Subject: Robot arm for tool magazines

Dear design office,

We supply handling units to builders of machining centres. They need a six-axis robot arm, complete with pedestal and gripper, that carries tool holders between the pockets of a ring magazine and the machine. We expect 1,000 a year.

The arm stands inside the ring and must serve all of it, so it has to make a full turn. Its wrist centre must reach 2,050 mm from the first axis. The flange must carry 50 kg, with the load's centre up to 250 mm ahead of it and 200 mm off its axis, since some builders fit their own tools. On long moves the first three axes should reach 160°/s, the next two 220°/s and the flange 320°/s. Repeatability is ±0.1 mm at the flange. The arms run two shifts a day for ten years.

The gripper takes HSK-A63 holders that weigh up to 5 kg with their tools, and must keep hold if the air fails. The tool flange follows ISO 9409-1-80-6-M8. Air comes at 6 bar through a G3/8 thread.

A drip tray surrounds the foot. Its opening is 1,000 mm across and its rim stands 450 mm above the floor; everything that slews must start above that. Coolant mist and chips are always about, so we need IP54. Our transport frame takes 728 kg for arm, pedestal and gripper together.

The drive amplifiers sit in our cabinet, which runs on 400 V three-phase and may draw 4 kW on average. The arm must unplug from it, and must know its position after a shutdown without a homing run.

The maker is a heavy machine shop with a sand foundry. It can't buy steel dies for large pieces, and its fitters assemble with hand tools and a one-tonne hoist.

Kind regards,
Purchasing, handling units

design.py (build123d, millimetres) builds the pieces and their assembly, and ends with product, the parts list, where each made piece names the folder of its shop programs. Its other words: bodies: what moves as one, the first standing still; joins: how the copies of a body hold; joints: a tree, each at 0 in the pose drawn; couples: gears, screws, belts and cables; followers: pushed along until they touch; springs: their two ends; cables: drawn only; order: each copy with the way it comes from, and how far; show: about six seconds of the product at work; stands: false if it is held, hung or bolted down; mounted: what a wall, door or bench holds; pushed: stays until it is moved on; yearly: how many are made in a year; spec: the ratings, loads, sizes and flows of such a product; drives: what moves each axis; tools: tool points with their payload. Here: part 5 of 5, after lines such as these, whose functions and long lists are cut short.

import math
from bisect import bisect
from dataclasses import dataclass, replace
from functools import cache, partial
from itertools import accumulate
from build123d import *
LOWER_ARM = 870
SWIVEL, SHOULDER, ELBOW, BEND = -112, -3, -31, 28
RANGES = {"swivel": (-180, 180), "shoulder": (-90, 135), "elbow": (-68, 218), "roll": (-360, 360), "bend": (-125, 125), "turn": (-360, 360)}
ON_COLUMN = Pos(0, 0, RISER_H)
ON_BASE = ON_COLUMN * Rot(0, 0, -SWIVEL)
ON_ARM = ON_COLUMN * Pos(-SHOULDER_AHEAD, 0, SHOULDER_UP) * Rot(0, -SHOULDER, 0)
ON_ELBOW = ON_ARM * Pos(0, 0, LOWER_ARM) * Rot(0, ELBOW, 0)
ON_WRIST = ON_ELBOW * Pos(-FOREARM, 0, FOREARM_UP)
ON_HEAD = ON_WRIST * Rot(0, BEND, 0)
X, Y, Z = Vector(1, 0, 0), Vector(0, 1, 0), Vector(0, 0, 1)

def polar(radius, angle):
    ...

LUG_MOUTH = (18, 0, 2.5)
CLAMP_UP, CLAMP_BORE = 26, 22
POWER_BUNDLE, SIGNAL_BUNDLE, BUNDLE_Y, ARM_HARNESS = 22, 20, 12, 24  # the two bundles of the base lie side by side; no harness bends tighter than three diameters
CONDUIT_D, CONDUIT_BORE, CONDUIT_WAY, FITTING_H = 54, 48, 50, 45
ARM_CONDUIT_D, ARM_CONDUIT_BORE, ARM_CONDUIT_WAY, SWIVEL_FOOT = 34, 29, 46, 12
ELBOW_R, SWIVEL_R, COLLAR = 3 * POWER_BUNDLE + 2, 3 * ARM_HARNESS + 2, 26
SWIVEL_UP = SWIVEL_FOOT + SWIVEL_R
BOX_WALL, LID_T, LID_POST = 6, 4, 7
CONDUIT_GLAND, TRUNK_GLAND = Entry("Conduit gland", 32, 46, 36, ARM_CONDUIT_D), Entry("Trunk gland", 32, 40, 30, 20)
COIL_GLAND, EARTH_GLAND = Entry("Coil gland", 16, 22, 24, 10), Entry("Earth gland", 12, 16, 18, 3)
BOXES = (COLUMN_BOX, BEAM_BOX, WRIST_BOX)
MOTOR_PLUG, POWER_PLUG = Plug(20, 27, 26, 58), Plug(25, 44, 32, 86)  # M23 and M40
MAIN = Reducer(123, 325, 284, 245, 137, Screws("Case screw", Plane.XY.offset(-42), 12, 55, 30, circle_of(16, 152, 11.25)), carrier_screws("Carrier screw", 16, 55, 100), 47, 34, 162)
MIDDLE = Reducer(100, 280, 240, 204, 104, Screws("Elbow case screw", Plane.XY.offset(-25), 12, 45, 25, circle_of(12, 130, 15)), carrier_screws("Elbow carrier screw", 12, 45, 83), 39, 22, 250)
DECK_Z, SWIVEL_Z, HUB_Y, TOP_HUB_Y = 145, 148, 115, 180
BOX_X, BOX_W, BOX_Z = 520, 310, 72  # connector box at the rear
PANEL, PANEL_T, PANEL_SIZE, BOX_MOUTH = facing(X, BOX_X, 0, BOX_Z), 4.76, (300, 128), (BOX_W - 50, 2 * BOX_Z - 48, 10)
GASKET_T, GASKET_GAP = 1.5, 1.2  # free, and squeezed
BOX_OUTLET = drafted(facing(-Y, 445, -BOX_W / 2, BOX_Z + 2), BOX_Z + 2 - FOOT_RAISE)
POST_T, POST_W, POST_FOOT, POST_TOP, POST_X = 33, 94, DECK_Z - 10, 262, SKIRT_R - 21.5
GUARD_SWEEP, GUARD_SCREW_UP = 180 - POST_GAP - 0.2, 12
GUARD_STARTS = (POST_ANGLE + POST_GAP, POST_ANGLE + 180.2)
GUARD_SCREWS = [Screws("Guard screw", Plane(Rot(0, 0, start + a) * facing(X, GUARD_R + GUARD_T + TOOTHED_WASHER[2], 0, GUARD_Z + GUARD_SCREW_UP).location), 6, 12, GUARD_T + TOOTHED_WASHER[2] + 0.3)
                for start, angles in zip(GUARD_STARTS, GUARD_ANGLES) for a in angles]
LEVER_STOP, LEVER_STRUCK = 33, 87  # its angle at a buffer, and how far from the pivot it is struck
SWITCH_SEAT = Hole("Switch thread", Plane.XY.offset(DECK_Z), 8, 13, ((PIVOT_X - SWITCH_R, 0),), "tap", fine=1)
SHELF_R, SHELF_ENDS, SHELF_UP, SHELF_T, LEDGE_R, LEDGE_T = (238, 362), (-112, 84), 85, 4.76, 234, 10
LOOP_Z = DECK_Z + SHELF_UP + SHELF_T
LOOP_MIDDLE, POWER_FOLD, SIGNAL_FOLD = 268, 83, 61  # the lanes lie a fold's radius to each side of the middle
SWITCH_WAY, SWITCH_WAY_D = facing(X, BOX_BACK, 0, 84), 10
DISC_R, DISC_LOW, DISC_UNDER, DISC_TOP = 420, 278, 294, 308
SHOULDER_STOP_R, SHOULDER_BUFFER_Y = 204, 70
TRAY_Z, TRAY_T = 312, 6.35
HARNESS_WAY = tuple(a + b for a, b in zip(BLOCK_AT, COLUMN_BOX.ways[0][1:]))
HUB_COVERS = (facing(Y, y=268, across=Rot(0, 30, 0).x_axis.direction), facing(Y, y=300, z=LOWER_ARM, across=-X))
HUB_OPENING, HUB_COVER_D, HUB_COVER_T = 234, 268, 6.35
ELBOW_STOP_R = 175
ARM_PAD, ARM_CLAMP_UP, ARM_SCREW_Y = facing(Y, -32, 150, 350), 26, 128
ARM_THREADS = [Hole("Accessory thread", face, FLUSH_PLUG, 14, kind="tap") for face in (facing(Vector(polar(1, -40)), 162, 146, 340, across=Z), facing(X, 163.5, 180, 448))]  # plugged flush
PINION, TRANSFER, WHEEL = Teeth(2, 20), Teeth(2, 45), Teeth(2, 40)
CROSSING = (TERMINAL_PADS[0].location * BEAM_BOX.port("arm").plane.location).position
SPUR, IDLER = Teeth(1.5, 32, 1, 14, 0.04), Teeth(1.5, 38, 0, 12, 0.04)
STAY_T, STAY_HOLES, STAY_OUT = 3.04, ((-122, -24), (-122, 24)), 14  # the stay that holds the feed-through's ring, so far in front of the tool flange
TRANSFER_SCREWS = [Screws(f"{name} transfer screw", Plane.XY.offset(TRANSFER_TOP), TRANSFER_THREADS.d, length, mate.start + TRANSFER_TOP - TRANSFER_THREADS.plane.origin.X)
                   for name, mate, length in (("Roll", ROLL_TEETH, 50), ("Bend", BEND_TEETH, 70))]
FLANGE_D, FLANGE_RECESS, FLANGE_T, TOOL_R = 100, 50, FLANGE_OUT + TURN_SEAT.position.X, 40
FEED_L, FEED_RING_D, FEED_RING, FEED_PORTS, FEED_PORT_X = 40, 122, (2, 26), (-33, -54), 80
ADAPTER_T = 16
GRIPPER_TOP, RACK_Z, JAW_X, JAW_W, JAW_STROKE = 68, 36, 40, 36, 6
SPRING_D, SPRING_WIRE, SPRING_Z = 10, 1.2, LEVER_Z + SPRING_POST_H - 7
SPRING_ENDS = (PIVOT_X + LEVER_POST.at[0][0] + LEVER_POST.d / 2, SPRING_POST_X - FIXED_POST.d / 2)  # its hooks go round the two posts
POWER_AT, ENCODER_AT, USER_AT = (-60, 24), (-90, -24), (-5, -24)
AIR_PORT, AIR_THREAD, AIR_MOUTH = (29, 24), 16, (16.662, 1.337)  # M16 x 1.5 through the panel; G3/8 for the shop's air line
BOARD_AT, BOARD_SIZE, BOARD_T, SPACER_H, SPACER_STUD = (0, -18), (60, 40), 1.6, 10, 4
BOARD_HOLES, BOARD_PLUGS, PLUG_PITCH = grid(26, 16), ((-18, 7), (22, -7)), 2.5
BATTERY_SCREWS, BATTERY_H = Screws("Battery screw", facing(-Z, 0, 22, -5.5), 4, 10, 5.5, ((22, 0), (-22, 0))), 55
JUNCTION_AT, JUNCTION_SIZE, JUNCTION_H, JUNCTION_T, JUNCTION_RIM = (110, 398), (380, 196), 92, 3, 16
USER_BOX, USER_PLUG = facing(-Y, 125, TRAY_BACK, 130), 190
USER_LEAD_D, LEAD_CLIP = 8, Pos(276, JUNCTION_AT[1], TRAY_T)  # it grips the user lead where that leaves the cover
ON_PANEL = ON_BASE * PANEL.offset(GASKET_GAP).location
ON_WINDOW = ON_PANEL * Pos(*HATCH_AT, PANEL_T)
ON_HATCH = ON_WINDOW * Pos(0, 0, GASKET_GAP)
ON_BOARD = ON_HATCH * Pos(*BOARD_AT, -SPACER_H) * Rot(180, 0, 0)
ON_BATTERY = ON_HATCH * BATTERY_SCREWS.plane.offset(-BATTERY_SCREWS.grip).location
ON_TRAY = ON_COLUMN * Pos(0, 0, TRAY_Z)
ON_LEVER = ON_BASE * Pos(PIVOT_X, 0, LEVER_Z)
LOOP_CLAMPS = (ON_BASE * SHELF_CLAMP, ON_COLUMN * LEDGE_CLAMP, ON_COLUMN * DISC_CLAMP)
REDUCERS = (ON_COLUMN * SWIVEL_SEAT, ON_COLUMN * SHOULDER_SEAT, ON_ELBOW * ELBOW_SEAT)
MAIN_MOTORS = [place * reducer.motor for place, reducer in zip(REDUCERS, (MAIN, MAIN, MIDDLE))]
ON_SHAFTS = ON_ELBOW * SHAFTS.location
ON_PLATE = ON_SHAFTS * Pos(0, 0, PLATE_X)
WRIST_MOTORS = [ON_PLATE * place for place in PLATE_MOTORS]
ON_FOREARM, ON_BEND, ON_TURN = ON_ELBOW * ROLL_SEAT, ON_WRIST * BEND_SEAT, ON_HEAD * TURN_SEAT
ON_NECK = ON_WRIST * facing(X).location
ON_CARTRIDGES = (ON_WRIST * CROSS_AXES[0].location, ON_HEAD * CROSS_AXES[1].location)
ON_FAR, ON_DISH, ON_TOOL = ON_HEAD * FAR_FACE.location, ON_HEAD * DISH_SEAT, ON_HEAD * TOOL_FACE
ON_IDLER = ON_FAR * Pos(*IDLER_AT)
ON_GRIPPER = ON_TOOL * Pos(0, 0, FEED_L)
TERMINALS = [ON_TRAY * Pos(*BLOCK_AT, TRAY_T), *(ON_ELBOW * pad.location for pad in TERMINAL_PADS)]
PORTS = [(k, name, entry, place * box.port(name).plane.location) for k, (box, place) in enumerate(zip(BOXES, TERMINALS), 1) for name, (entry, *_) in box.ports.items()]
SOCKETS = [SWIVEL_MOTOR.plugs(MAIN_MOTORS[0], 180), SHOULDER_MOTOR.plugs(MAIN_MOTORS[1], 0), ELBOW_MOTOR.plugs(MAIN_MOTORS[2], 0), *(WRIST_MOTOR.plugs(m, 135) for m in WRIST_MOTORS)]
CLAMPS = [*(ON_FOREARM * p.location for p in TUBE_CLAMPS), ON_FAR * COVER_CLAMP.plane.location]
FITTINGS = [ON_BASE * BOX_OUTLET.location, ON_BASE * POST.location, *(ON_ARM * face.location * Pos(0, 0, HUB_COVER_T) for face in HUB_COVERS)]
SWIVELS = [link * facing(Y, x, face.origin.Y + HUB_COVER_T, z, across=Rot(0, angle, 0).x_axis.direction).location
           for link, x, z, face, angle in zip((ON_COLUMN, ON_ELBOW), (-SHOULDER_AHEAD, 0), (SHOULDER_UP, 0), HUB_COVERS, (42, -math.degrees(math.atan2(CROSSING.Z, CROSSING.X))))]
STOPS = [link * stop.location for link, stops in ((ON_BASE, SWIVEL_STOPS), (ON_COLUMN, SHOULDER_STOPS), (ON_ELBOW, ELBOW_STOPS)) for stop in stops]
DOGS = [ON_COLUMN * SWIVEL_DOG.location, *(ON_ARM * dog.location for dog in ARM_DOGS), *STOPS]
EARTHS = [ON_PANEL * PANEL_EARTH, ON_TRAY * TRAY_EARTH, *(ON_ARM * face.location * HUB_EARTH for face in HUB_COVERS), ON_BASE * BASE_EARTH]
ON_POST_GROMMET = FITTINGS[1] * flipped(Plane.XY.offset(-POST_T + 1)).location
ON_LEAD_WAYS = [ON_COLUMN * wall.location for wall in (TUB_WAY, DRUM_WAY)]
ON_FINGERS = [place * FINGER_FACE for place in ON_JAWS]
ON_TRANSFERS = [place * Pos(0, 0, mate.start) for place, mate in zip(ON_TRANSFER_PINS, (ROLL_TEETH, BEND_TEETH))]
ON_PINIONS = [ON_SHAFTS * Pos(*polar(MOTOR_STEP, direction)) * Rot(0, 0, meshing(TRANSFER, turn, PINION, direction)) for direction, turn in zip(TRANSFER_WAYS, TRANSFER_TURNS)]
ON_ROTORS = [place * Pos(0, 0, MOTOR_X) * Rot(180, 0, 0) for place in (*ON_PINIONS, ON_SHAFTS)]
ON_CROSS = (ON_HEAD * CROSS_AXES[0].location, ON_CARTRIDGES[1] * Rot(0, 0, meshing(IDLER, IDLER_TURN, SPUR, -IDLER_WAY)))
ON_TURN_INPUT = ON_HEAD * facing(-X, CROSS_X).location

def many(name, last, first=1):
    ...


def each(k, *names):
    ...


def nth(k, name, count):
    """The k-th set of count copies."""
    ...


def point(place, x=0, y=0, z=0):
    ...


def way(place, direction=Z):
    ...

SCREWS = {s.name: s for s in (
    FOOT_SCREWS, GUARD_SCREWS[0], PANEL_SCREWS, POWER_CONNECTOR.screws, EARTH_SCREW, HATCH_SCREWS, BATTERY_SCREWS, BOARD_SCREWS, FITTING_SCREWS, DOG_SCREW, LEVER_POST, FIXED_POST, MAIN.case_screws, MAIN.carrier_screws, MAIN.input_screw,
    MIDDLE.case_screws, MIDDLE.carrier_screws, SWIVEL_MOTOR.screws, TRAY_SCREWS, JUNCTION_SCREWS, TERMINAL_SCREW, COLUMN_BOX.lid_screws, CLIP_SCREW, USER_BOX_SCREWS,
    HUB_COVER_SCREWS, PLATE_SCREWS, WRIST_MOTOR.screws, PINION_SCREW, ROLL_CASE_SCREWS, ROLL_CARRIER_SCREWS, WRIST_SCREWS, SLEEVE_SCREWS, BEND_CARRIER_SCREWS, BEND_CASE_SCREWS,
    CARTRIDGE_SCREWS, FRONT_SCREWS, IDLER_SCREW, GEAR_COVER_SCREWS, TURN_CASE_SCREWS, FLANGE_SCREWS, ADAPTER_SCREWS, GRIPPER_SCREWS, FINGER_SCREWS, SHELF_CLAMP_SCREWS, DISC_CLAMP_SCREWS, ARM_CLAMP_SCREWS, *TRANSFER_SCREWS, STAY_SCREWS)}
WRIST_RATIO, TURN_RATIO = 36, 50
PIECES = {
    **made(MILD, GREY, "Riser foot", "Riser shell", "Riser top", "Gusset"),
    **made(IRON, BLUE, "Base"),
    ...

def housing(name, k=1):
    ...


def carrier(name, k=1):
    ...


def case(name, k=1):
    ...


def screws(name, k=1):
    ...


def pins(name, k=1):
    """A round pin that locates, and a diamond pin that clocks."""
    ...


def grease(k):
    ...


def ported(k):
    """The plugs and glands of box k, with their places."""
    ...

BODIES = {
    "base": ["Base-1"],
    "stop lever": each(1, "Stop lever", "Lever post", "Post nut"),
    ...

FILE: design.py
PRESSED = [
    *((pin, "Riser top-1") for pin in pins("Foot")), *((pin, "Elbow housing-1") for pin in pins("Plate")), ("Tool dowel-1", "Tool flange-1"), ("Stop pivot-1", "Base-1"), ("Input seal-1", "Elbow housing-1"),
    *zip(many("Carrier dowel", 3), (*many("Main reducer carrier", 2), "Elbow reducer carrier-1")), ("Flange dowel-1", "Turn reducer carrier-1"), ("Tool dowel-2", "Feed rotor-1"),
    ("Roll bearing inner-1", "Roll wheel-1"), ("Roll shaft-1", "Roll wheel-1"), ("Bend shaft-1", "Bend wheel-1"), ("Nest bearing inner-1", "Bend shaft-1"), ("Spline sleeve-1", "Bend shaft-1"),
    ("Middle bearing outer-1", "Forearm-1"), ("Turn shaft-1", "Coupling-1"), ("Nest bearing inner-2", "Coupling-1"), ("Roll transfer pin-1", "Elbow housing-1"), ("Bend transfer pin-1", "Elbow housing-1"),
    *(pair for k in (1, 2) for pair in ((f"Mitre bearing inner-{k}", "Bend mitre-1"), (f"Core bearing inner-{k}", "Turn mitre-1"), (f"Transfer bearing outer-{k}", f"Transfer gear-{k}"))),
    ("Pinion bearing inner-1", "Roll pinion-1"), ("Pinion bearing inner-2", "Bend pinion-1"),
    ("Roll seal-1", "Elbow housing-1"), *zip(many("Nest seal", 3), each(1, "Roll wheel", "Bend wheel", "Bearing sleeve")), ("Core seal-1", "Bend mitre-1"), ("Inspection cap-1", "Elbow housing-1"),
    *((ring, f"Cross shaft-{k}") for k in (1, 2) for ring in nth(k, "Cross bearing inner", 2)),
    ("Support bearing inner-1", "Cartridge-1"), ("Idler pin-1", "Swinging housing-1"), ("Idler bearing outer-1", "Idler-1"),
    *((pin, f"Gripper jaw-{k}") for k in (1, 2) for pin in pins("Finger", k)),
    ("Harness grip-1", "Base-1"), ("Switch grommet-1", "Base-1"), ("Tray grommet-1", "Junction tray-1"), *((rubber, "Column-1") for rubber in many("Lead grommet", 2)),
]
# Retaining compound holds the outer rings that have one shoulder only, or whose seat turns; the other unpressed rings slide
BONDED = [("Roll bearing outer-1", "Elbow housing-1"), ("Nest bearing outer-1", "Roll wheel-1"), ("Nest bearing outer-2", "Bend wheel-1"), *((ring, "Bend mitre-1") for ring in many("Core bearing outer", 2)),
          *((bush, "Bend shaft-1") for bush in many("Guide bush", 4)), *zip(many("Buffer", 6), many("Stop dog", 9, 4))]
WELDED = [("Riser shell-1", "Riser foot-1"), ("Riser shell-1", "Riser top-1"), *((gusset, piece) for gusset in many("Gusset", 4) for piece in each(1, "Riser foot", "Riser shell", "Riser top"))]


def hinge(name, on, place, direction=Z, moves=None, **more):
    return {"name": name, "type": "hinge", "on": on, "moves": moves or name, "at": point(place), "axis": way(place, direction), **more}


def axis(name, on, moves, place, direction, drawn=0):
    return hinge(name, on, place, direction, moves, range=[end - drawn for end in RANGES[name]])


JOINTS = [
    axis("swivel", "base", "column", REDUCERS[0], -Z, SWIVEL), axis("shoulder", "column", "lower arm", REDUCERS[1], -Z, SHOULDER), axis("elbow", "lower arm", "elbow housing", REDUCERS[2], Z, ELBOW),
    axis("roll", "elbow housing", "forearm", ON_FOREARM, Z), axis("bend", "forearm", "swinging housing", ON_WRIST, Y, BEND), axis("turn", "swinging housing", "tool", ON_TURN, Z),
    *({"name": name, "type": "slide", "on": "tool", "moves": moves, "at": point(ON_GRIPPER, s * JAW_X, 0, GRIPPER_TOP - 10), "axis": way(ON_TOOL, s * X), "range": [-JAW_STROKE, JAW_STROKE]}
      for name, moves, s in (("grip", "first jaw", 1), ("counter grip", "second jaw", -1))),
    hinge("stop lever", "base", ON_LEVER, range=[-LEVER_STOP - 1, LEVER_STOP + 1]),
    # Each swivel turns freely on its joint's axis, and its conduit takes it along with the next link; the harness takes the twist inside the lower arm
    hinge("lower conduit", "lower arm", SWIVELS[0], slack=True), hinge("upper conduit", "lower arm", SWIVELS[1], slack=True),
    hinge("swivel rotor", "column", MAIN_MOTORS[0], -Z), hinge("shoulder rotor", "column", MAIN_MOTORS[1], -Z), hinge("elbow rotor", "elbow housing", MAIN_MOTORS[2]),
    hinge("roll rotor", "elbow housing", WRIST_MOTORS[0]), hinge("roll shaft", "elbow housing", ON_PLATE, -Z), hinge("bend rotor", "elbow housing", WRIST_MOTORS[1]), hinge("bend shaft", "elbow housing", ON_PLATE, -Z),
    hinge("roll transfer", "elbow housing", ON_TRANSFERS[0], -Z), hinge("bend transfer", "elbow housing", ON_TRANSFERS[1], -Z),
    hinge("bend mitre", "forearm", ON_NECK, -Z), hinge("bend input", "forearm", ON_WRIST, Y), hinge("turn shaft", "forearm", ON_NECK), hinge("cross wheel", "forearm", ON_WRIST, Y),
    hinge("first cross shaft", "swinging housing", ON_CROSS[0]), hinge("idler", "swinging housing", ON_IDLER), hinge("second cross shaft", "swinging housing", ON_CROSS[1]), hinge("turn input", "swinging housing", ON_TURN_INPUT),
]


def couple(follows, drive, ratio, follower, driver, **more):
    return {"follows": follows, "drive": drive, "ratio": ratio, "between": [follower, driver], **more}


# Each wrist train is given with the other axes at rest. The shafts are concentric, so the controller adds the roll's angle to the bend and turn shafts, and the bend's angle to the first cross shaft;
# with the motors braked, a turn of roll would move bend by 10 and turn by 7.2 degrees. That is why the rotor of motor 6 is listed with its shaft on the forearm
SPUR_RATIO = WHEEL.count / PINION.count
COUPLES = [
    couple("swivel rotor", "swivel", -MAIN.ratio, "Main input gear-1", "Main reducer crank-1", unit=True),
    couple("shoulder rotor", "shoulder", MAIN.ratio, "Main input gear-2", "Main reducer crank-4", unit=True),
    couple("elbow rotor", "elbow", -MIDDLE.ratio, "Elbow input gear-1", "Elbow reducer crank-1", unit=True),
    couple("roll shaft", "roll", WRIST_RATIO, "Roll reducer input-1", "Roll reducer carrier-1", unit=True),
    couple("roll transfer", "roll shaft", -WHEEL.count / TRANSFER.count, "Transfer gear-1", "Roll wheel-1"),
    couple("roll rotor", "roll transfer", -TRANSFER.count / PINION.count, "Roll pinion-1", "Transfer gear-1"),
    couple("bend input", "bend", WRIST_RATIO, "Bend reducer input-1", "Bend reducer cap-1", unit=True),
    couple("bend mitre", "bend input", -1, "Bend mitre-1", "Bend reducer input-1"),
    couple("bend shaft", "bend mitre", 1, "Spline sleeve-1", "Bend mitre-1", unit=True),
    couple("bend transfer", "bend shaft", -WHEEL.count / TRANSFER.count, "Transfer gear-2", "Bend wheel-1"),
    couple("bend rotor", "bend transfer", -TRANSFER.count / PINION.count, "Bend pinion-1", "Transfer gear-2"),
    couple("turn input", "turn", TURN_RATIO, "Turn reducer input-1", "Turn reducer carrier-1", unit=True),
    couple("second cross shaft", "turn input", -1, "Cross wheel-2", "Turn reducer input-1"),
    couple("idler", "second cross shaft", -SPUR.count / IDLER.count, "Idler-1", "Spur gear-2"),
    couple("first cross shaft", "idler", -IDLER.count / SPUR.count, "Spur gear-1", "Idler-1"),
    couple("cross wheel", "first cross shaft", 1, "Cross wheel-1", "Cross shaft-1", unit=True),
    couple("turn shaft", "cross wheel", -1, "Turn mitre-1", "Cross wheel-1"),
    couple("counter grip", "grip", 1, "Gripper jaw-2", "Gripper jaw-1", unit=True),
]


def drive(joint, motor, k, torque, ratio, efficiency, speed, overload=2.4, **more):
    """Motors give their rated torque up to 1500 rpm, and reach the top speed only in passing; their amplifiers set the overload."""
    rated = 10 * math.floor(torque * ratio * efficiency / 10)
    return {"joint": joint, "by": each(k, f"{motor} stator", f"{motor} rotor"), "rated": rated, "peak": round(overload * rated), "speed": speed, "brake": True, **more}


DRIVES = [
    drive("swivel", "Swivel", 1, 28.4, MAIN.ratio, 0.85, 180, 2), drive("shoulder", "Shoulder", 1, 35, MAIN.ratio, 0.85, 178, 2), drive("elbow", "Elbow", 1, 18.6, MIDDLE.ratio, 0.85, 178),
    drive("roll", "Wrist", 1, 5.39, WRIST_RATIO * SPUR_RATIO, 0.8, 250), drive("bend", "Wrist", 2, 5.39, WRIST_RATIO * SPUR_RATIO, 0.7, 250, **{"with": "roll"}),
    drive("turn", "Wrist", 3, 5.39, TURN_RATIO, 0.65, 360, **{"with": "roll"}),
    {"joint": "grip", "by": ["Gripper body-1", "Gripper jaw-1"], "rated": 1000, "peak": 1000, "speed": 60},
]


def put(copies, place=Pos(), direction=Z, travel=80):
    return {"put": [copies] if isinstance(copies, str) else copies, "from": way(place, direction), "travel": travel}


def group(name, first, *steps):
    return {"group": name, "steps": [{"put": [first] if isinstance(first, str) else first}, *steps]}


def drive_in(name, place, k=1):
    return put(screws(name, k), place * SCREWS[name].plane.location, Z, SCREWS[name].length + 20)


def slip_in(name, place):
    """Screws behind a flange: each comes in from the side, then along its axis."""
    pattern = SCREWS[name]
    return [{"put": [copy], "path": [way(place * seat, Z * (pattern.length + 5)), way(place * seat, Vector(at))]} for copy, seat, at in zip(screws(name), pattern.places(), pattern.at)]


def drive_on_washers(name, place, k=1):
    return [put(nth(k, f"{name} washer", len(SCREWS[f"{name} screw"].at)), place, Z, 30), drive_in(f"{name} screw", place, k)]


def bearing(name, k, place, direction=Z, travel=40):
    return put(each(k, f"{name} bearing inner", f"{name} bearing outer"), place, direction, travel)


def pinned(name, copies, pin, place, travel):
    """The pin is pressed in on the bench, with the back of the piece that takes it on the anvil; then both go on."""
    return [group(name, copies, put(pin, place, Z, 30)), put(f"@{name}", place, Z, travel)]


def main_motor(name, k, gear):
    place = MAIN_MOTORS[k - 1]
    return [group(f"{name} motor", [*housing(name), f"{name} rotor-1"], put(f"Motor seal-{k}", place, Z, 90), put(f"Motor key-{k}", place, X, 20), put(gear, place), put(f"Input screw-{k}", place, Z, 200)),
            put(f"@{name} motor", place, -Z, 330), drive_in("Motor screw", place, k), put(each(k, "Power plug", "Motor plug"), place, X, 10), put(grease(k), place, Z if k == 3 else -Z, 130)]


def wrist_motor(k, pinion=None):
    """It goes in, and comes out, with its pinion and that one's bearing on."""
    geared = [group(f"pinion {k}", pinion, bearing("Pinion", k, ON_PLATE, -Z)), put(f"@pinion {k}", ON_PLATE, -Z), drive_in("Pinion screw", ON_PINIONS[k - 1], k)] if pinion else []
    return [group(f"wrist motor {k}", [*housing("Wrist", k), f"Wrist rotor-{k}"], put(f"Wrist motor seal-{k}", ON_PLATE, -Z, 60), put(f"Wrist motor key-{k}", ON_ROTORS[k - 1], X, 12), *geared),
            put(f"@wrist motor {k}", ON_PLATE, Z, 130), drive_in("Wrist motor screw", WRIST_MOTORS[k - 1], k)]


def transfer(k):
    place = ON_TRANSFERS[k - 1]
    return [group(f"transfer {k}", f"Transfer gear-{k}", bearing("Transfer", k, place, -Z)), put(f"@transfer {k}", place, Z, 110), put(f"Transfer washer-{k}", place, Z, 100), drive_in(TRANSFER_SCREWS[k - 1].name, place)]


def cartridge(k, name):
    place = ON_CROSS[k - 1]
    return [group(f"cross shaft {k}", f"Cross shaft-{k}", bearing("Cross", 2 * k - 1, place, Z, 80), put(f"Cross wheel-{k}", place, -Z, 30), put(f"Wheel circlip-{k}", place, -Z, 10)),
            group(f"cartridge {k}", f"{name}-1", put(f"@cross shaft {k}", place, -Z), bearing("Cross", 2 * k, place), put(f"Spur key-{k}", place, X, 12)),
            put(f"Cartridge shim-{k}", place), put(f"@cartridge {k}", place), drive_in(f"{name} screw", ON_CARTRIDGES[k - 1])]


def dog(k):
    return [put(f"Stop dog-{k}", DOGS[k - 1], Z, 50), drive_in("Dog screw", DOGS[k - 1], k)]


def fixed_stops(k):
    return [step for n in (2 * k - 1, 2 * k) for step in (*dog(n + 3), put(f"Buffer-{n}", STOPS[n - 1], Z, 40))]


def earthed(k):
    return [put(f"Earth lug-{k}", EARTHS[k - 1], Z, 20), drive_in("Earth screw", EARTHS[k - 1], k)]


def terminal(k, *inside):
    name, place = BOXES[k - 1].name, TERMINALS[k - 1]
    return [group(f"box {k}", f"{name}-1", *(put(copy, port, Z, 15) for copy, port in ported(k).items())), put(f"@box {k}", place), drive_in("Terminal screw", place, k), *inside,
            put(f"{name} lid-1", place, Z, 20), drive_in("Lid screw", place, k)]


def fitting(k, copy):
    return [put(copy, FITTINGS[k - 1]), drive_in("Fitting screw", FITTINGS[k - 1], k)]


PANEL_UNIT = group(
    "panel", "Connector panel-1", put("Air port-1", ON_PANEL, Z, 40), put("Air nut-1", ON_PANEL, -Z, 30), put(["Power connector-1", *many("Signal connector", 2)], ON_PANEL, Z, 40),
    put(many("Connector screw", 12), ON_PANEL, Z, 40), *earthed(1))
HATCH_UNIT = group(
    "hatch", "Battery hatch-1", put(many("Spacer", 4), ON_BOARD, Z, 20), put("Battery board-1", ON_BOARD, Z, 20), drive_in("Board screw", ON_BOARD), put("Battery-1", ON_BATTERY), drive_in("Battery screw", ON_HATCH))
COLUMN_UNIT = group(
    "column unit", "Column-1", put("Case seal-1", REDUCERS[0]), *pinned("reducer 1", carrier("Main") + case("Main"), "Carrier dowel-1", REDUCERS[0], 150), drive_in("Case screw", REDUCERS[0]),
    put("Carrier seal-1", REDUCERS[0], Z, 20), *dog(1), put("Loop clamp-2", LOOP_CLAMPS[1], -Y, 260), put(screws("Loop clamp screw", 2), ON_COLUMN, -Z, 40),
    put("Loop clamp-3", LOOP_CLAMPS[2], Z, 40), drive_in("Disc clamp screw", ON_COLUMN), *(put(f"Lead grommet-{k}", place, Z, 35) for k, place in enumerate(ON_LEAD_WAYS, 1)))
FOOT_UNIT = group(
    "foot unit", "Base-1", put("Overrun switch-1"), *fixed_stops(1), put("Stop lever-1"), put("Stop pivot-1"), put(many("Post nut", 2)), put(["Lever post-1", "Spring post-1"]), put("Stop spring-1", ON_BASE, Y, 300),
    put(many("Shelf post", 8)), group("shelf unit", "Harness shelf-1", put("Loop clamp-1"), put(screws("Loop clamp screw"), ON_BASE, -Z, 40)), put("@shelf unit"), put(many("Shelf screw", 8)),
    *fitting(1, "Conduit end-1"), put("Harness grip-1", ON_POST_GROMMET, Z, 30), put("Switch grommet-1", ON_PANEL, Z, 180), *earthed(5),
    put("Panel gasket-1", ON_PANEL), PANEL_UNIT, put("@panel", ON_PANEL), drive_in("Panel screw", ON_BASE), put("Hatch gasket-1", ON_PANEL), HATCH_UNIT, put("@hatch", ON_PANEL), drive_in("Hatch screw", ON_WINDOW))
ARM_UNIT = group(  # the clamp goes in at the lower hub, and over the dog's boss
    "arm unit", "Lower arm-1", *dog(2), *dog(3), {"put": ["Arm clamp-1"], "path": [way(ON_ARM, 45 * Y), way(ON_ARM, -ARM_PAD.origin.Z * Z), way(ON_ARM, 100 * Y)]}, drive_in("Arm clamp screw", ON_ARM),
    *(put(copy, ON_ARM * hole.plane.location, Z, 20) for copy, hole in zip(nth(3, "Flush plug", 2), ARM_THREADS)))
FOREARM_UNIT = group(
    "forearm unit", "Forearm-1", bearing("Middle", 1, ON_FOREARM, -Z), put(each(1, "Roll reducer case", "Roll reducer carrier", "Roll reducer input"), ON_FOREARM, -Z), drive_in("Roll carrier screw", ON_FOREARM),
    put(many("Hose clamp", 2), CLAMPS[0], Z, 20))
WRIST_UNIT = group(
    "wrist unit", "Wrist body-1", put("Swinging housing-1", ON_HEAD, -X, 200), put(each(1, "Bend reducer case", "Bend reducer carrier", "Bend reducer input"), ON_BEND, -Z, 100), drive_in("Bend carrier screw", ON_BEND),
    put("Bend reducer cap-1", ON_DISH), put("Dished cover-1", ON_DISH), drive_in("Bend case screw", ON_HEAD), *cartridge(1, "Cartridge"), bearing("Support", 1, ON_FAR), *cartridge(2, "Front cartridge"),
    put("Idler pin-1", ON_IDLER, Z, 30), group("idler unit", "Idler-1", bearing("Idler", 1, ON_IDLER, -Z)), put(many("Spur gear", 2), ON_FAR, Z, 30), put(many("Spur circlip", 2), ON_FAR, Z, 10), put("@idler unit", ON_FAR, Z, 30),
    put("Idler washer-1", ON_IDLER, Z, 20), drive_in("Idler screw", ON_IDLER),
    put("Gear cover-1", ON_FAR, Z, 40), drive_in("Gear cover screw", ON_FAR), put(grease(5), ON_FAR, Z, 20),
    put("Flush plug-1", ON_WRIST, Z, 20), put("Flush plug-2", ON_WRIST, -Z, 20), put(nth(2, "Flush plug", 2), ON_DISH, Z, 70),
    group("core unit", "Turn mitre-1", put("Core shim-1", ON_NECK, Z, 90), bearing("Core", 1, ON_NECK, Z, 90)),
    group("mitre pair", "Bend mitre-1", bearing("Mitre", 1, ON_NECK, Z, 130), put("@core unit", ON_NECK, -Z, 110), bearing("Core", 2, ON_NECK, Z, 110),
          *(put(copy, ON_NECK, Z, 100) for copy in ("Core shim-2", "Core circlip-1", "Core seal-1"))),
    group("sleeve unit", "Bearing sleeve-1", put("@mitre pair", ON_NECK, -Z, 140), bearing("Mitre", 2, ON_NECK), put("Mitre circlip-1", ON_NECK, Z, 20), put("Nest seal-3", ON_NECK, Z, 20)),
    put("Sleeve shim-1", ON_NECK), put("@sleeve unit", ON_NECK, Z, 190), drive_in("Sleeve screw", ON_WRIST),
    *pinned("reducer 6", each(1, "Turn reducer carrier", "Turn reducer case", "Turn reducer input"), "Flange dowel-1", ON_TURN, 80), drive_in("Turn case screw", ON_TURN),
    *pinned("flange unit", "Tool flange-1", "Tool dowel-1", ON_TOOL, 20), drive_in("Flange screw", ON_TOOL), put("Hose clamp-3", CLAMPS[2], Z, 20))
ELBOW_UNIT = group(  # the motors go on one by one, each with its brake let off, and turned until its key or teeth find their way
    "elbow unit", "Elbow housing-1", put(each(1, "Roll transfer pin", "Bend transfer pin", "Roll seal"), ON_SHAFTS, Z, 140),
    group("roll train", "Roll shaft-1", put(many("Roll key", 2), ON_SHAFTS, X, 12), put("Roll wheel-1", ON_SHAFTS), bearing("Roll", 1, ON_SHAFTS, -Z, 570), put("Nest seal-1", ON_SHAFTS, Z, 20)),
    put("@roll train", ON_SHAFTS, Z, 700), *transfer(1),
    FOREARM_UNIT, put("@forearm unit", ON_FOREARM, Z, 100), *slip_in("Roll case screw", ON_FOREARM),
    group("bend train", "Bend shaft-1", *(put(f"Guide bush-{k}", ON_SHAFTS, end, 460) for k, end in ((2, Z), (1, Z), (3, -Z), (4, -Z))), bearing("Nest", 1, ON_SHAFTS), put("Bend key-2", ON_SHAFTS, X, 12),
          put("Bend wheel-1", ON_SHAFTS), put("Nest seal-2", ON_SHAFTS, Z, 20)),
    put("@bend train", ON_SHAFTS, Z, 1270), *transfer(2), put("Bend key-1", ON_SHAFTS, X, 12), put("Spline sleeve-1", ON_SHAFTS, -Z, 50),
    group("turn train", "Coupling-1", bearing("Nest", 2, ON_SHAFTS, -Z), group("keyed shaft", "Turn shaft-1", put("Turn key-2", ON_SHAFTS, X, 12)), put("@keyed shaft", ON_SHAFTS, -Z, 50)),
    put("@turn train", ON_SHAFTS, Z, 1340), put("Turn key-1", ON_SHAFTS, X, 12), put(pins("Plate"), ON_PLATE, Z, 20), put("Motor plate-1", ON_PLATE, Z, 40), drive_in("Plate screw", ON_ELBOW), put([*grease(4), "Relief valve-1"], ON_PLATE, Z, 20),
    *wrist_motor(3), *wrist_motor(1, "Roll pinion-1"), *wrist_motor(2, "Bend pinion-1"), put(many("Motor plug", 9, 4), WRIST_MOTORS[0], X, 12),
    put("Input seal-1", REDUCERS[2]), put("Elbow case seal-1", REDUCERS[2]), *pinned("reducer 3", carrier("Elbow") + case("Elbow"), "Carrier dowel-3", REDUCERS[2], 120), drive_in("Elbow case screw", REDUCERS[2]),
    put("Elbow carrier seal-1", REDUCERS[2], Z, 20), *fixed_stops(3), *terminal(2), *terminal(3), put("Inspection cap-1", ON_ELBOW, -Y, 20))
GRIPPER_UNIT = group(
    "gripper unit", ["Gripper body-1", *many("Gripper jaw", 2)], put("Gripper adapter-1", ON_TOOL, -Z, 20), drive_in("Gripper screw", ON_GRIPPER),
    *(step for k, place in enumerate(ON_FINGERS, 1) for step in (put(pins("Finger", k), place, Z, 30), put(f"Finger-{k}", place, Z, 30), drive_in("Finger screw", place, k))))

ORDER = [
    {"put": ["Riser foot-1"]}, put("Riser shell-1"), put(many("Gusset", 4), travel=360), put("Riser top-1"), put(pins("Foot")),
    # The foot is bolted down while it is open from above; reducer 1 is then bolted from below, through the riser on its open stand
    FOOT_UNIT, put("@foot unit"), *drive_on_washers("Foot", ON_BASE), *fitting(2, "Conduit elbow-1"), COLUMN_UNIT, put("@column unit", travel=200), *drive_on_washers("Carrier", REDUCERS[0]),
    *main_motor("Swivel", 1, "Main input gear-1"),
    *(put(copy, ON_BASE * Rot(0, 0, start + GUARD_SWEEP / 2), X, 420) for copy, start in zip(each(1, "Notched guard", "Plain guard"), GUARD_STARTS)),
    *(put(copy, ON_BASE * s.plane.location, Z, 30) for k, s in enumerate(GUARD_SCREWS, 1) for copy in each(k, "Guard washer", "Guard screw")),
    put("Case seal-2", REDUCERS[1]), *pinned("reducer 2", carrier("Main", 2) + case("Main", 2), "Carrier dowel-2", REDUCERS[1], 150), drive_in("Case screw", REDUCERS[1], 2), put("Carrier seal-2", REDUCERS[1], Z, 20),
    *fixed_stops(2), ARM_UNIT, put("@arm unit", REDUCERS[1]), *drive_on_washers("Carrier", REDUCERS[1], 2), *main_motor("Shoulder", 2, "Main input gear-2"),
    ELBOW_UNIT, put("@elbow unit", REDUCERS[2], -Z), *drive_on_washers("Elbow carrier", REDUCERS[2]), *main_motor("Elbow", 3, "Elbow input gear-1"),
    *(step for k, face in enumerate(HUB_COVERS, 1) for step in (group(f"hub unit {k}", f"Hub cover-{k}", *earthed(k + 2)), put(f"@hub unit {k}", ON_ARM, Y, 30),
                                                               drive_in("Hub cover screw", ON_ARM * face.location, k), *fitting(k + 2, each(k, "Conduit flange", "Conduit swivel")))),
    WRIST_UNIT, put("@wrist unit", ON_FOREARM, Z, 170), *slip_in("Wrist screw", ON_FOREARM),
    put("Junction tray-1"), drive_in("Tray screw", ON_COLUMN), *terminal(1, put("Tray grommet-1")), *earthed(2), put("Cable clamp-1"), drive_in("Clip screw", ON_TRAY),
    put("Junction cover-1", travel=200), put(many("Junction washer", 4)), drive_in("Junction screw", ON_TRAY),
    put("User box-1"), drive_in("User box screw", ON_TRAY),
    *pinned("feed-through", each(1, "Feed rotor", "Feed ring"), "Tool dowel-2", ON_TOOL, 30), put("Torque stay-1", ON_FAR, Z, 20), drive_in("Stay screw", ON_FAR),
    GRIPPER_UNIT, put("@gripper unit", ON_TOOL, Z, 30), drive_in("Adapter screw", ON_GRIPPER),
]


def strand(body, place, *spots):
    """Points of a cable on one body: (x, y, z), or (x, y, z, direction) where the direction is set."""
    return [(body, Vector(point(place, *spot[:3])), Vector(way(place, spot[3])) if spot[3:] else None) for spot in spots]


def cable(d, *runs, finish="black rubber"):
    spots, through = [spot for part in runs for spot in part], []
    for k, (body, at, heading) in enumerate(spots):
        if heading is None:
            back, on = at - spots[k - 1][1], spots[k + 1][1] - at
            heading = back.normalized() * on.length + on.normalized() * back.length
        through.append([body, [round(v, 1) for v in at], [round(v, 3) for v in heading.normalized()]])
    return {"d": d, "finish": finish, "through": through}


def around(radius, angle, z, sense):
    return *polar(radius, angle), z, Vector(polar(sense, angle + 90))


def from_plug(k, encoder=False):
    """The lead of motor k."""
    plug = MOTOR_PLUG if encoder or k > 3 else POWER_PLUG
    return strand("column" if k < 3 else "elbow housing", SOCKETS[k - 1][encoder], (plug.out, 0, plug.up, X))


def from_panel(at, x=0, y=0):
    return on_base((PIN_X, at[0] + x, BOX_Z + at[1] + y, -X))


def to_outlet(dx, dz, y):
    return on_base(*((BOX_OUTLET.origin.X + dx, end, BOX_OUTLET.origin.Z + dz, -Y) for end in (y, OUTLET_Y)))


def at_box(k, name, sense=-1):
    """A cable's end in a plug of box k, or through a gland; it goes in (-1) or comes out (1)."""
    (*_, entry, place), = [port for port in PORTS if port[:2] == (k, name)]
    heights = [6 if entry == CONDUIT_GLAND else -BOX_WALL] * bool(entry.bore) + [entry.out]
    return strand("column" if k == 1 else "elbow housing", place, *((0, 0, z, sense * Z) for z in heights[::sense]))


def through_wall(k, x, y):
    """Through the grommet in the tub's far wall (0), or in the drum's (1)."""
    return strand("column", ON_LEAD_WAYS[k], (x, y, -12, Z))


def from_lug(body, k):
    return strand(body, EARTHS[k], (*LUG_MOUTH, X))


def swivel_loop(d, y, fold, angle, sweep):
    """A bundle from the conduit through its grip, over the deck and up to the shelf's clamp; back along the ledge to its clamp; then round, under the disc and up into the terminal box.
    Its fold stands at angle when the swivel is 0, and rolls by the inner lane's share of the swivel's turn."""
    outer, inner, low, high = LOOP_MIDDLE + fold, LOOP_MIDDLE - fold, LOOP_Z + d / 2, DISC_UNDER - d / 2
    angle += SWIVEL * inner / (inner + outer)
    apex = lambda at, z, sense: (*(Rot(0, 0, at) * Pos(LOOP_MIDDLE, sense * fold, z)).position, Vector(polar(sense, at)))
    clamped = lambda body, k, sense=1: strand(body, LOOP_CLAMPS[k], *((sense * x, fold - SIGNAL_FOLD, d / 2, sense * X) for x in (-15, 15)))
    way_up = math.degrees(math.atan2(*HARNESS_WAY[::-1]))
    return cable(d, strand("base", FITTINGS[1], (ELBOW_R + COLLAR, y, ELBOW_R, -X), (ELBOW_R, y, ELBOW_R, -X), (0, y, 0, -Z), (0, y, -POST_T, -Z), (-sweep, y, -POST_T - sweep, -X)),
                 on_base(around(outer - 32 - y, 154, DECK_Z + 19 + y / 2, -1), around(outer, 130, DECK_Z + d / 2, -1), around(outer, SHELF_ENDS[1] + 2, low, -1)), clamped("base", 0),
                 on_base(*(around(outer, a, low, -1) for a in (25, -15, angle)), apex(angle, low, -1)), on_column(around(inner, angle - SWIVEL, low, 1)), clamped("column", 1),
                 on_column((*polar(inner, 143), high - 17, Vector(*polar(1, 233), 0.2)), apex(143, high - 5, 1), around(outer, 143, high, -1)), clamped("column", 2, -1),
                 on_column(around(outer, way_up + 11.5, high - 5, -1), (*polar(outer + 17, way_up - 0.8), TRAY_TOP + 8, Vector(0.4, 0.14, 1)),
                           (*polar(outer + 23, way_up - 1.7), TRAY_TOP + 34, Vector(0.1, 0.25, 1))))


def coil(x, y, z, radius, turns, pitch):
    """On the elbow, running forward; it begins downward on its far side."""
    return on_elbow(*((x - k * pitch / 4, y + u, z + v, Vector(-pitch / (2 * math.pi), v, -u).normalized()) for k in range(round(4 * turns) + 1) for u, v in [polar(radius, -90 * k)]))


on_base, on_column, on_arm = partial(strand, "base", ON_BASE), partial(strand, "column", ON_COLUMN), partial(strand, "lower arm", ON_ARM)
on_elbow, on_wrist = partial(strand, "elbow housing", ON_ELBOW), partial(strand, "forearm", ON_WRIST)
PIN_X, OUTLET_Y, POWER_D, LEAD_D, SIGNAL_D = BOX_X + GASKET_GAP + PANEL_T - 18, BOX_OUTLET.origin.Y - FITTING_H, 13, 10, 7
SWIVEL_MOUTH, CONDUIT_BEND, CROSSING_R = (SWIVEL_R + COLLAR, 0, SWIVEL_UP), 170, math.hypot(CROSSING.X, CROSSING.Z)
TRAY_TOP, EARTH = TRAY_Z + TRAY_T, "#8db52c plastic"

# Supply: the cabinet (400 V, 3 phases, 4 kVA) holds the fuses, the six amplifiers, the 24 V supply and the two-channel stop circuit, which drops the amplifiers' power and the brakes.
# Signal connector 1, 24 contacts: 5 V, 1 A and 0 V, a serial pair to each of the six encoders, and the six thermistors with their return; 3.6 V from the battery, through the fuses and diodes of its board, while the cabinet is off.
# Signal connector 2, 24 contacts: 24 V, 2 A to the user box and the gripper's valve, and their signals; the overrun switch's line to the stop circuit. The air port feeds the gripper at 6 bar.
# Power connector, 400 V three-phase from each amplifier: 21 and 26 A to motors 1 and 2 (42 and 52 A for three seconds) on six 70 A contacts, 6 mm2 and 70 A plugs; 12 A (28) to motor 3 on three 40 A contacts, 2.5 mm2 and plugs of 30 A or more;
# 3.5 A (8.5) to each wrist motor on nine 16 A contacts, 0.75 mm2 and plugs of 14 A or more; 24 V, 5 A to the six brakes on the other seven.
# Its earth goes to the panel, the base, the tray, both hub covers and, through each motor, to the column and the elbow; the guards have toothed washers, and the riser meets the foot on bare faces.
# A power bundle and a bundle with the encoder cable (10), the user cable (8) and the air (8) go to the terminal boxes
CABLES = [
    cable(POWER_BUNDLE, from_panel(POWER_AT, 20), to_outlet(-5, 10, -108)),
    cable(10, from_panel(ENCODER_AT, 16), to_outlet(12, -8, -128)),
    cable(8, from_panel(USER_AT, -10), on_base((458, -62, 52)), to_outlet(1, -15, -128)),
    cable(8, from_panel(AIR_PORT), on_base((440, -5, 74), (428, -60, 62)), to_outlet(-10, -8, -128), finish="blue plastic"),
    cable(3, from_lug("base", 0), on_base((PIN_X - 2, POWER_AT[0] + 12, BOX_Z + 2, -X), (PIN_X - 16, POWER_AT[0] + 3, BOX_Z + 7, Vector(0, -0.85, 0.5)), (PIN_X, POWER_AT[0] - 7, BOX_Z + 13, X)), finish=EARTH),
    cable(3, from_lug("base", 4), on_base((398, -38, 44), (470, -62, 68), (PIN_X, POWER_AT[0] - 12, BOX_Z + 14, X)), finish=EARTH),
    *(cable(1.6, strand("base", ON_BATTERY, (-8, -pin, BATTERY_H, Z)), strand("base", ON_BOARD, *((BOARD_PLUGS[0][0], BOARD_PLUGS[0][1] + pin, z, -Z) for z in (45, BOARD_T))), finish=finish)
      for pin, finish in ((0, "red plastic"), (PLUG_PITCH, "black plastic"))),
    cable(4, strand("base", ON_BOARD, (*BOARD_PLUGS[1], BOARD_T, Z), (*BOARD_PLUGS[1], 50, Z)), on_base((425, 50, 36), (440, -50, 32), (PIN_X, ENCODER_AT[0], BOX_Z + ENCODER_AT[1] - 10, X))),
    cable(5, on_base((*SWITCH_SEAT.at[0], DECK_Z - 20, -Z), (300, 0, SWITCH_WAY.origin.Z, X), (380, 0, SWITCH_WAY.origin.Z, X), (440, 8, 54), (PIN_X, USER_AT[0] + 10, BOX_Z + USER_AT[1], X))),
    cable(CONDUIT_D, on_base((BOX_OUTLET.origin.X, OUTLET_Y, BOX_OUTLET.origin.Z, -Y), around(505, -52, 92, -1), around(478, -82, 135, -1), around(456, -112, 178, -1)), strand("base", FITTINGS[1], (ELBOW_R + COLLAR, 0, ELBOW_R, -X))),
    swivel_loop(POWER_BUNDLE, -BUNDLE_Y, POWER_FOLD, -16, 68), swivel_loop(SIGNAL_BUNDLE, BUNDLE_Y, SIGNAL_FOLD, -8, 78),
    cable(3, from_lug("column", 1), at_box(1, "earth"), finish=EARTH),
    cable(POWER_D, from_plug(1), on_column((164, -63, 345), (264, 30, 318), (242, 87, 325)), through_wall(0, -5, 5), on_column((232, 322, 331, Y)), at_box(1, "power 1")),
    cable(SIGNAL_D, from_plug(1, True), on_column((160, -70, 370), (236, 30, 324), (224, 130, 329)), through_wall(0, -7, -7), on_column((222, 312, 342)), at_box(1, "encoder 1")),
    cable(POWER_D, from_plug(2), on_column((-245, -167, 398, Vector(0.94, 0.33, -0.06))), through_wall(1, -4, -2), on_column((-102, -50, 381, Y), (-104, 42, 380), (-42, 102, 370), (90, 104, 364), (195, 125, 352), (251, 199, 335)),
          through_wall(0, 5, -5), on_column((240, 366, 345, Y)), at_box(1, "power 2")),

    cable(SIGNAL_D, from_plug(2, True), on_column((-250, -200, 425), (-205, -135, 404)), through_wall(1, 0, 9), on_column((-93, -50, 392, Y), (-94, 44, 396), (-36, 96, 384), (110, 88, 366), (225, 125, 320)),
          through_wall(0, 7, 7), on_column((236, 385, 326, Y), (180, 455, 332, -X)), at_box(1, "encoder 2")),
    cable(USER_LEAD_D, at_box(1, "user", 1), on_column((212, 444, 354), *((x, JUNCTION_AT[1], TRAY_TOP + 5, X) for x in (LEAD_CLIP.position.X, 320)), (375, 450, 385)), strand("column", ON_TRAY * USER_BOX.location, (USER_PLUG, 0, 28, -X))),
    cable(ARM_CONDUIT_D, at_box(1, "arm", 1), on_column((-90, JUNCTION_AT[1], TRAY_TOP + 25, -X)), strand("lower conduit", SWIVELS[0], (*SWIVEL_MOUTH, -X))),
    # The arm's harness lies loose in both conduits; from the clamp it has 0.8 m or more to each terminal box for its twist
    cable(ARM_HARNESS, strand("lower conduit", SWIVELS[0], (*SWIVEL_MOUTH, -X), (SWIVEL_R, 0, SWIVEL_UP, -X), (0, 0, SWIVEL_FOOT, -Z)),
          on_arm((0, HUB_COVERS[0].origin.Y + HUB_COVER_T + SWIVEL_FOOT - 80, 80, Z), (-14, 200, SHOULDER_STOP_R)), strand("lower arm", ON_ARM * ARM_PAD.location, *((0, y, ARM_CLAMP_UP, -Y) for y in (15, -15))),
          on_arm((-6, 252, LOWER_ARM - ELBOW_STOP_R, Z), (0, HUB_COVERS[1].origin.Y + HUB_COVER_T + SWIVEL_FOOT - SWIVEL_R, LOWER_ARM - SWIVEL_R, Z)),
          strand("upper conduit", SWIVELS[1], (0, 0, SWIVEL_FOOT, Z), (SWIVEL_R, 0, SWIVEL_UP, X), (*SWIVEL_MOUTH, X))),
    *(cable(3, from_lug("lower arm", k), strand("lower arm", FITTINGS[k], (0, -29, -11.5, Y), (0, -15, 2, Z)), finish=EARTH) for k in (2, 3)),
    cable(ARM_CONDUIT_D, strand("upper conduit", SWIVELS[1], (*SWIVEL_MOUTH, X)),
          strand("elbow housing", SWIVELS[1], (CROSSING_R - CONDUIT_BEND, 0, SWIVEL_UP, X), (CROSSING_R, 0, SWIVEL_UP - CONDUIT_BEND, -Z)), at_box(2, "arm")),
    cable(TRUNK_GLAND.bore, at_box(2, "trunk", 1), on_elbow((-255, 105, -78), (-170, 14, -128), (-70, -34, -140), (0, -34, -156)), at_box(3, "trunk")),
    *(cable(SIGNAL_D if encoder else LEAD_D, from_plug(k, encoder), on_elbow(*bends), at_box(3, f"{'encoder' if encoder else 'power'} {k}")) for k, encoder, bends in (
        (3, False, ((160, -140, 20, -Z), (160, -168, -168, -Z))), (3, True, ((181, -165, 0, -Z), (181, -158, -175, -Z))),
        (4, False, ((276, -112, 90, -Z), (296, -126, -128), (328, -59, -207))), (4, True, ((290, -124, 50, -Z), (300, -132, -140), (316, -40, -222))),
        (6, False, ((275, -96, -50, -Z), (276, -108, -150), (300, -56, -198))), (6, True, ((292, -108, -70, -Z), (290, -112, -170), (290, -40, -228))),
        (5, False, ((291, -62, -172, Vector(-0.1, 0.6, -0.9)),)), (5, True, ((305, -62, -204),)))),
    # Air and signals cross axis 4 in a coiled line that draws itself back: 4.1 m of it, 205 long at rest and 820 when a turn of roll winds it round the forearm
    cable(COIL_GLAND.bore, at_box(2, "coil", 1), coil(-380, 70, -88, 32, 20.75, 10), on_elbow((-598, 118, -20)), strand("forearm", CLAMPS[0], (-14, 0, CLAMP_UP, X))),
    # From the forearm's clamps its conduit arches round axis 5 to the feed-through's ring; the ends only come nearer as the wrist bends
    cable(CLAMP_BORE, strand("forearm", CLAMPS[0], (-14, 0, CLAMP_UP, X)), strand("forearm", CLAMPS[1], (14, 0, CLAMP_UP, X)), on_wrist((150, 176, 18), (0, 238, 50), (-125, 200, 100)),
          strand("swinging housing", ON_TOOL, (FEED_PORT_X, FEED_PORTS[0], STAY_OUT, -X))),
    # The lead of the valve and the jaws' sensors leaves it at the last clamp, and passes over the bend's axis with slack for its whole range
    cable(6, strand("forearm", CLAMPS[1], (14, 0, CLAMP_UP - 7, X)), on_wrist((190, 130, -16), (70, 184, -40)), strand("swinging housing", CLAMPS[2], (-20, 0, CLAMP_UP, X), (60, 0, CLAMP_UP, X)),
          strand("swinging housing", ON_TOOL, (FEED_PORT_X, FEED_PORTS[1], STAY_OUT, -X))),
    # From the feed-through's rotor, air and signals turn with the gripper
    *(cable(d, strand("tool", ON_TOOL, (*polar(FLANGE_D / 2, angle), FEED_L - 8, Vector(polar(1, angle))), (*polar(FLANGE_D / 2 + 19, angle), FEED_L + 11, Z), (*polar(FLANGE_D / 2 + 19, angle), FEED_L + ADAPTER_T + 14, Z)))
      for d, angle in ((6, -33), (4, -24))),
]


def pose(seconds, **axes):
    return {"move": {**axes, **{conduit: axes[name] for conduit, name in (("lower conduit", "shoulder"), ("upper conduit", "elbow")) if name in axes}}, "seconds": seconds}


product = {
    "name": "Six-axis handling robot, 50 kg, with riser and tool-holder gripper",
    "yearly": 1000,
    "pieces": PIECES,
    "bodies": BODIES,
    "joins": [[*pair, how] for how, pairs in (("press", PRESSED), ("glue", BONDED), ("weld", WELDED)) for pair in pairs],
    "joints": JOINTS,
    "couples": COUPLES,
    # The dog pushes the stop lever aside, and the spring brings it back
    "followers": [{"joint": "stop lever", "between": ["Stop lever-1", "Stop dog-1"], "pushed": True}],
    "springs": [{"copy": "Stop spring-1", "from": ["stop lever", point(ON_BASE, SPRING_ENDS[0], 0, SPRING_Z)], "to": ["base", point(ON_BASE, SPRING_ENDS[1], 0, SPRING_Z)]}],
    "drives": DRIVES,
    "tools": [{"on": "Tool flange-1", "at": point(ON_TOOL), "payload_kg": 50}],
    "cables": CABLES,
    "order": ORDER,
    "show": [
        pose(1.2, shoulder=18, elbow=22, bend=-31, grip=JAW_STROKE), pose(0.4, grip=-JAW_STROKE), pose(1.5, swivel=100, shoulder=-15, elbow=35, roll=90),
        pose(1.5, swivel=190, shoulder=35, elbow=30, roll=0, bend=-70, turn=180), pose(0.4, grip=JAW_STROKE), pose(2, swivel=0, shoulder=0, elbow=0, bend=0, turn=0, grip=0),
    ],
    "stands": False,
    "mounted": ["Riser foot-1"],
    "spec": {"grams": 728000, "volts": 400, "watts": 4000, "ip": 54, "mates": [["Tool flange-1", "PCD 80"], ["Air port-1", "G3/8"]]},
}
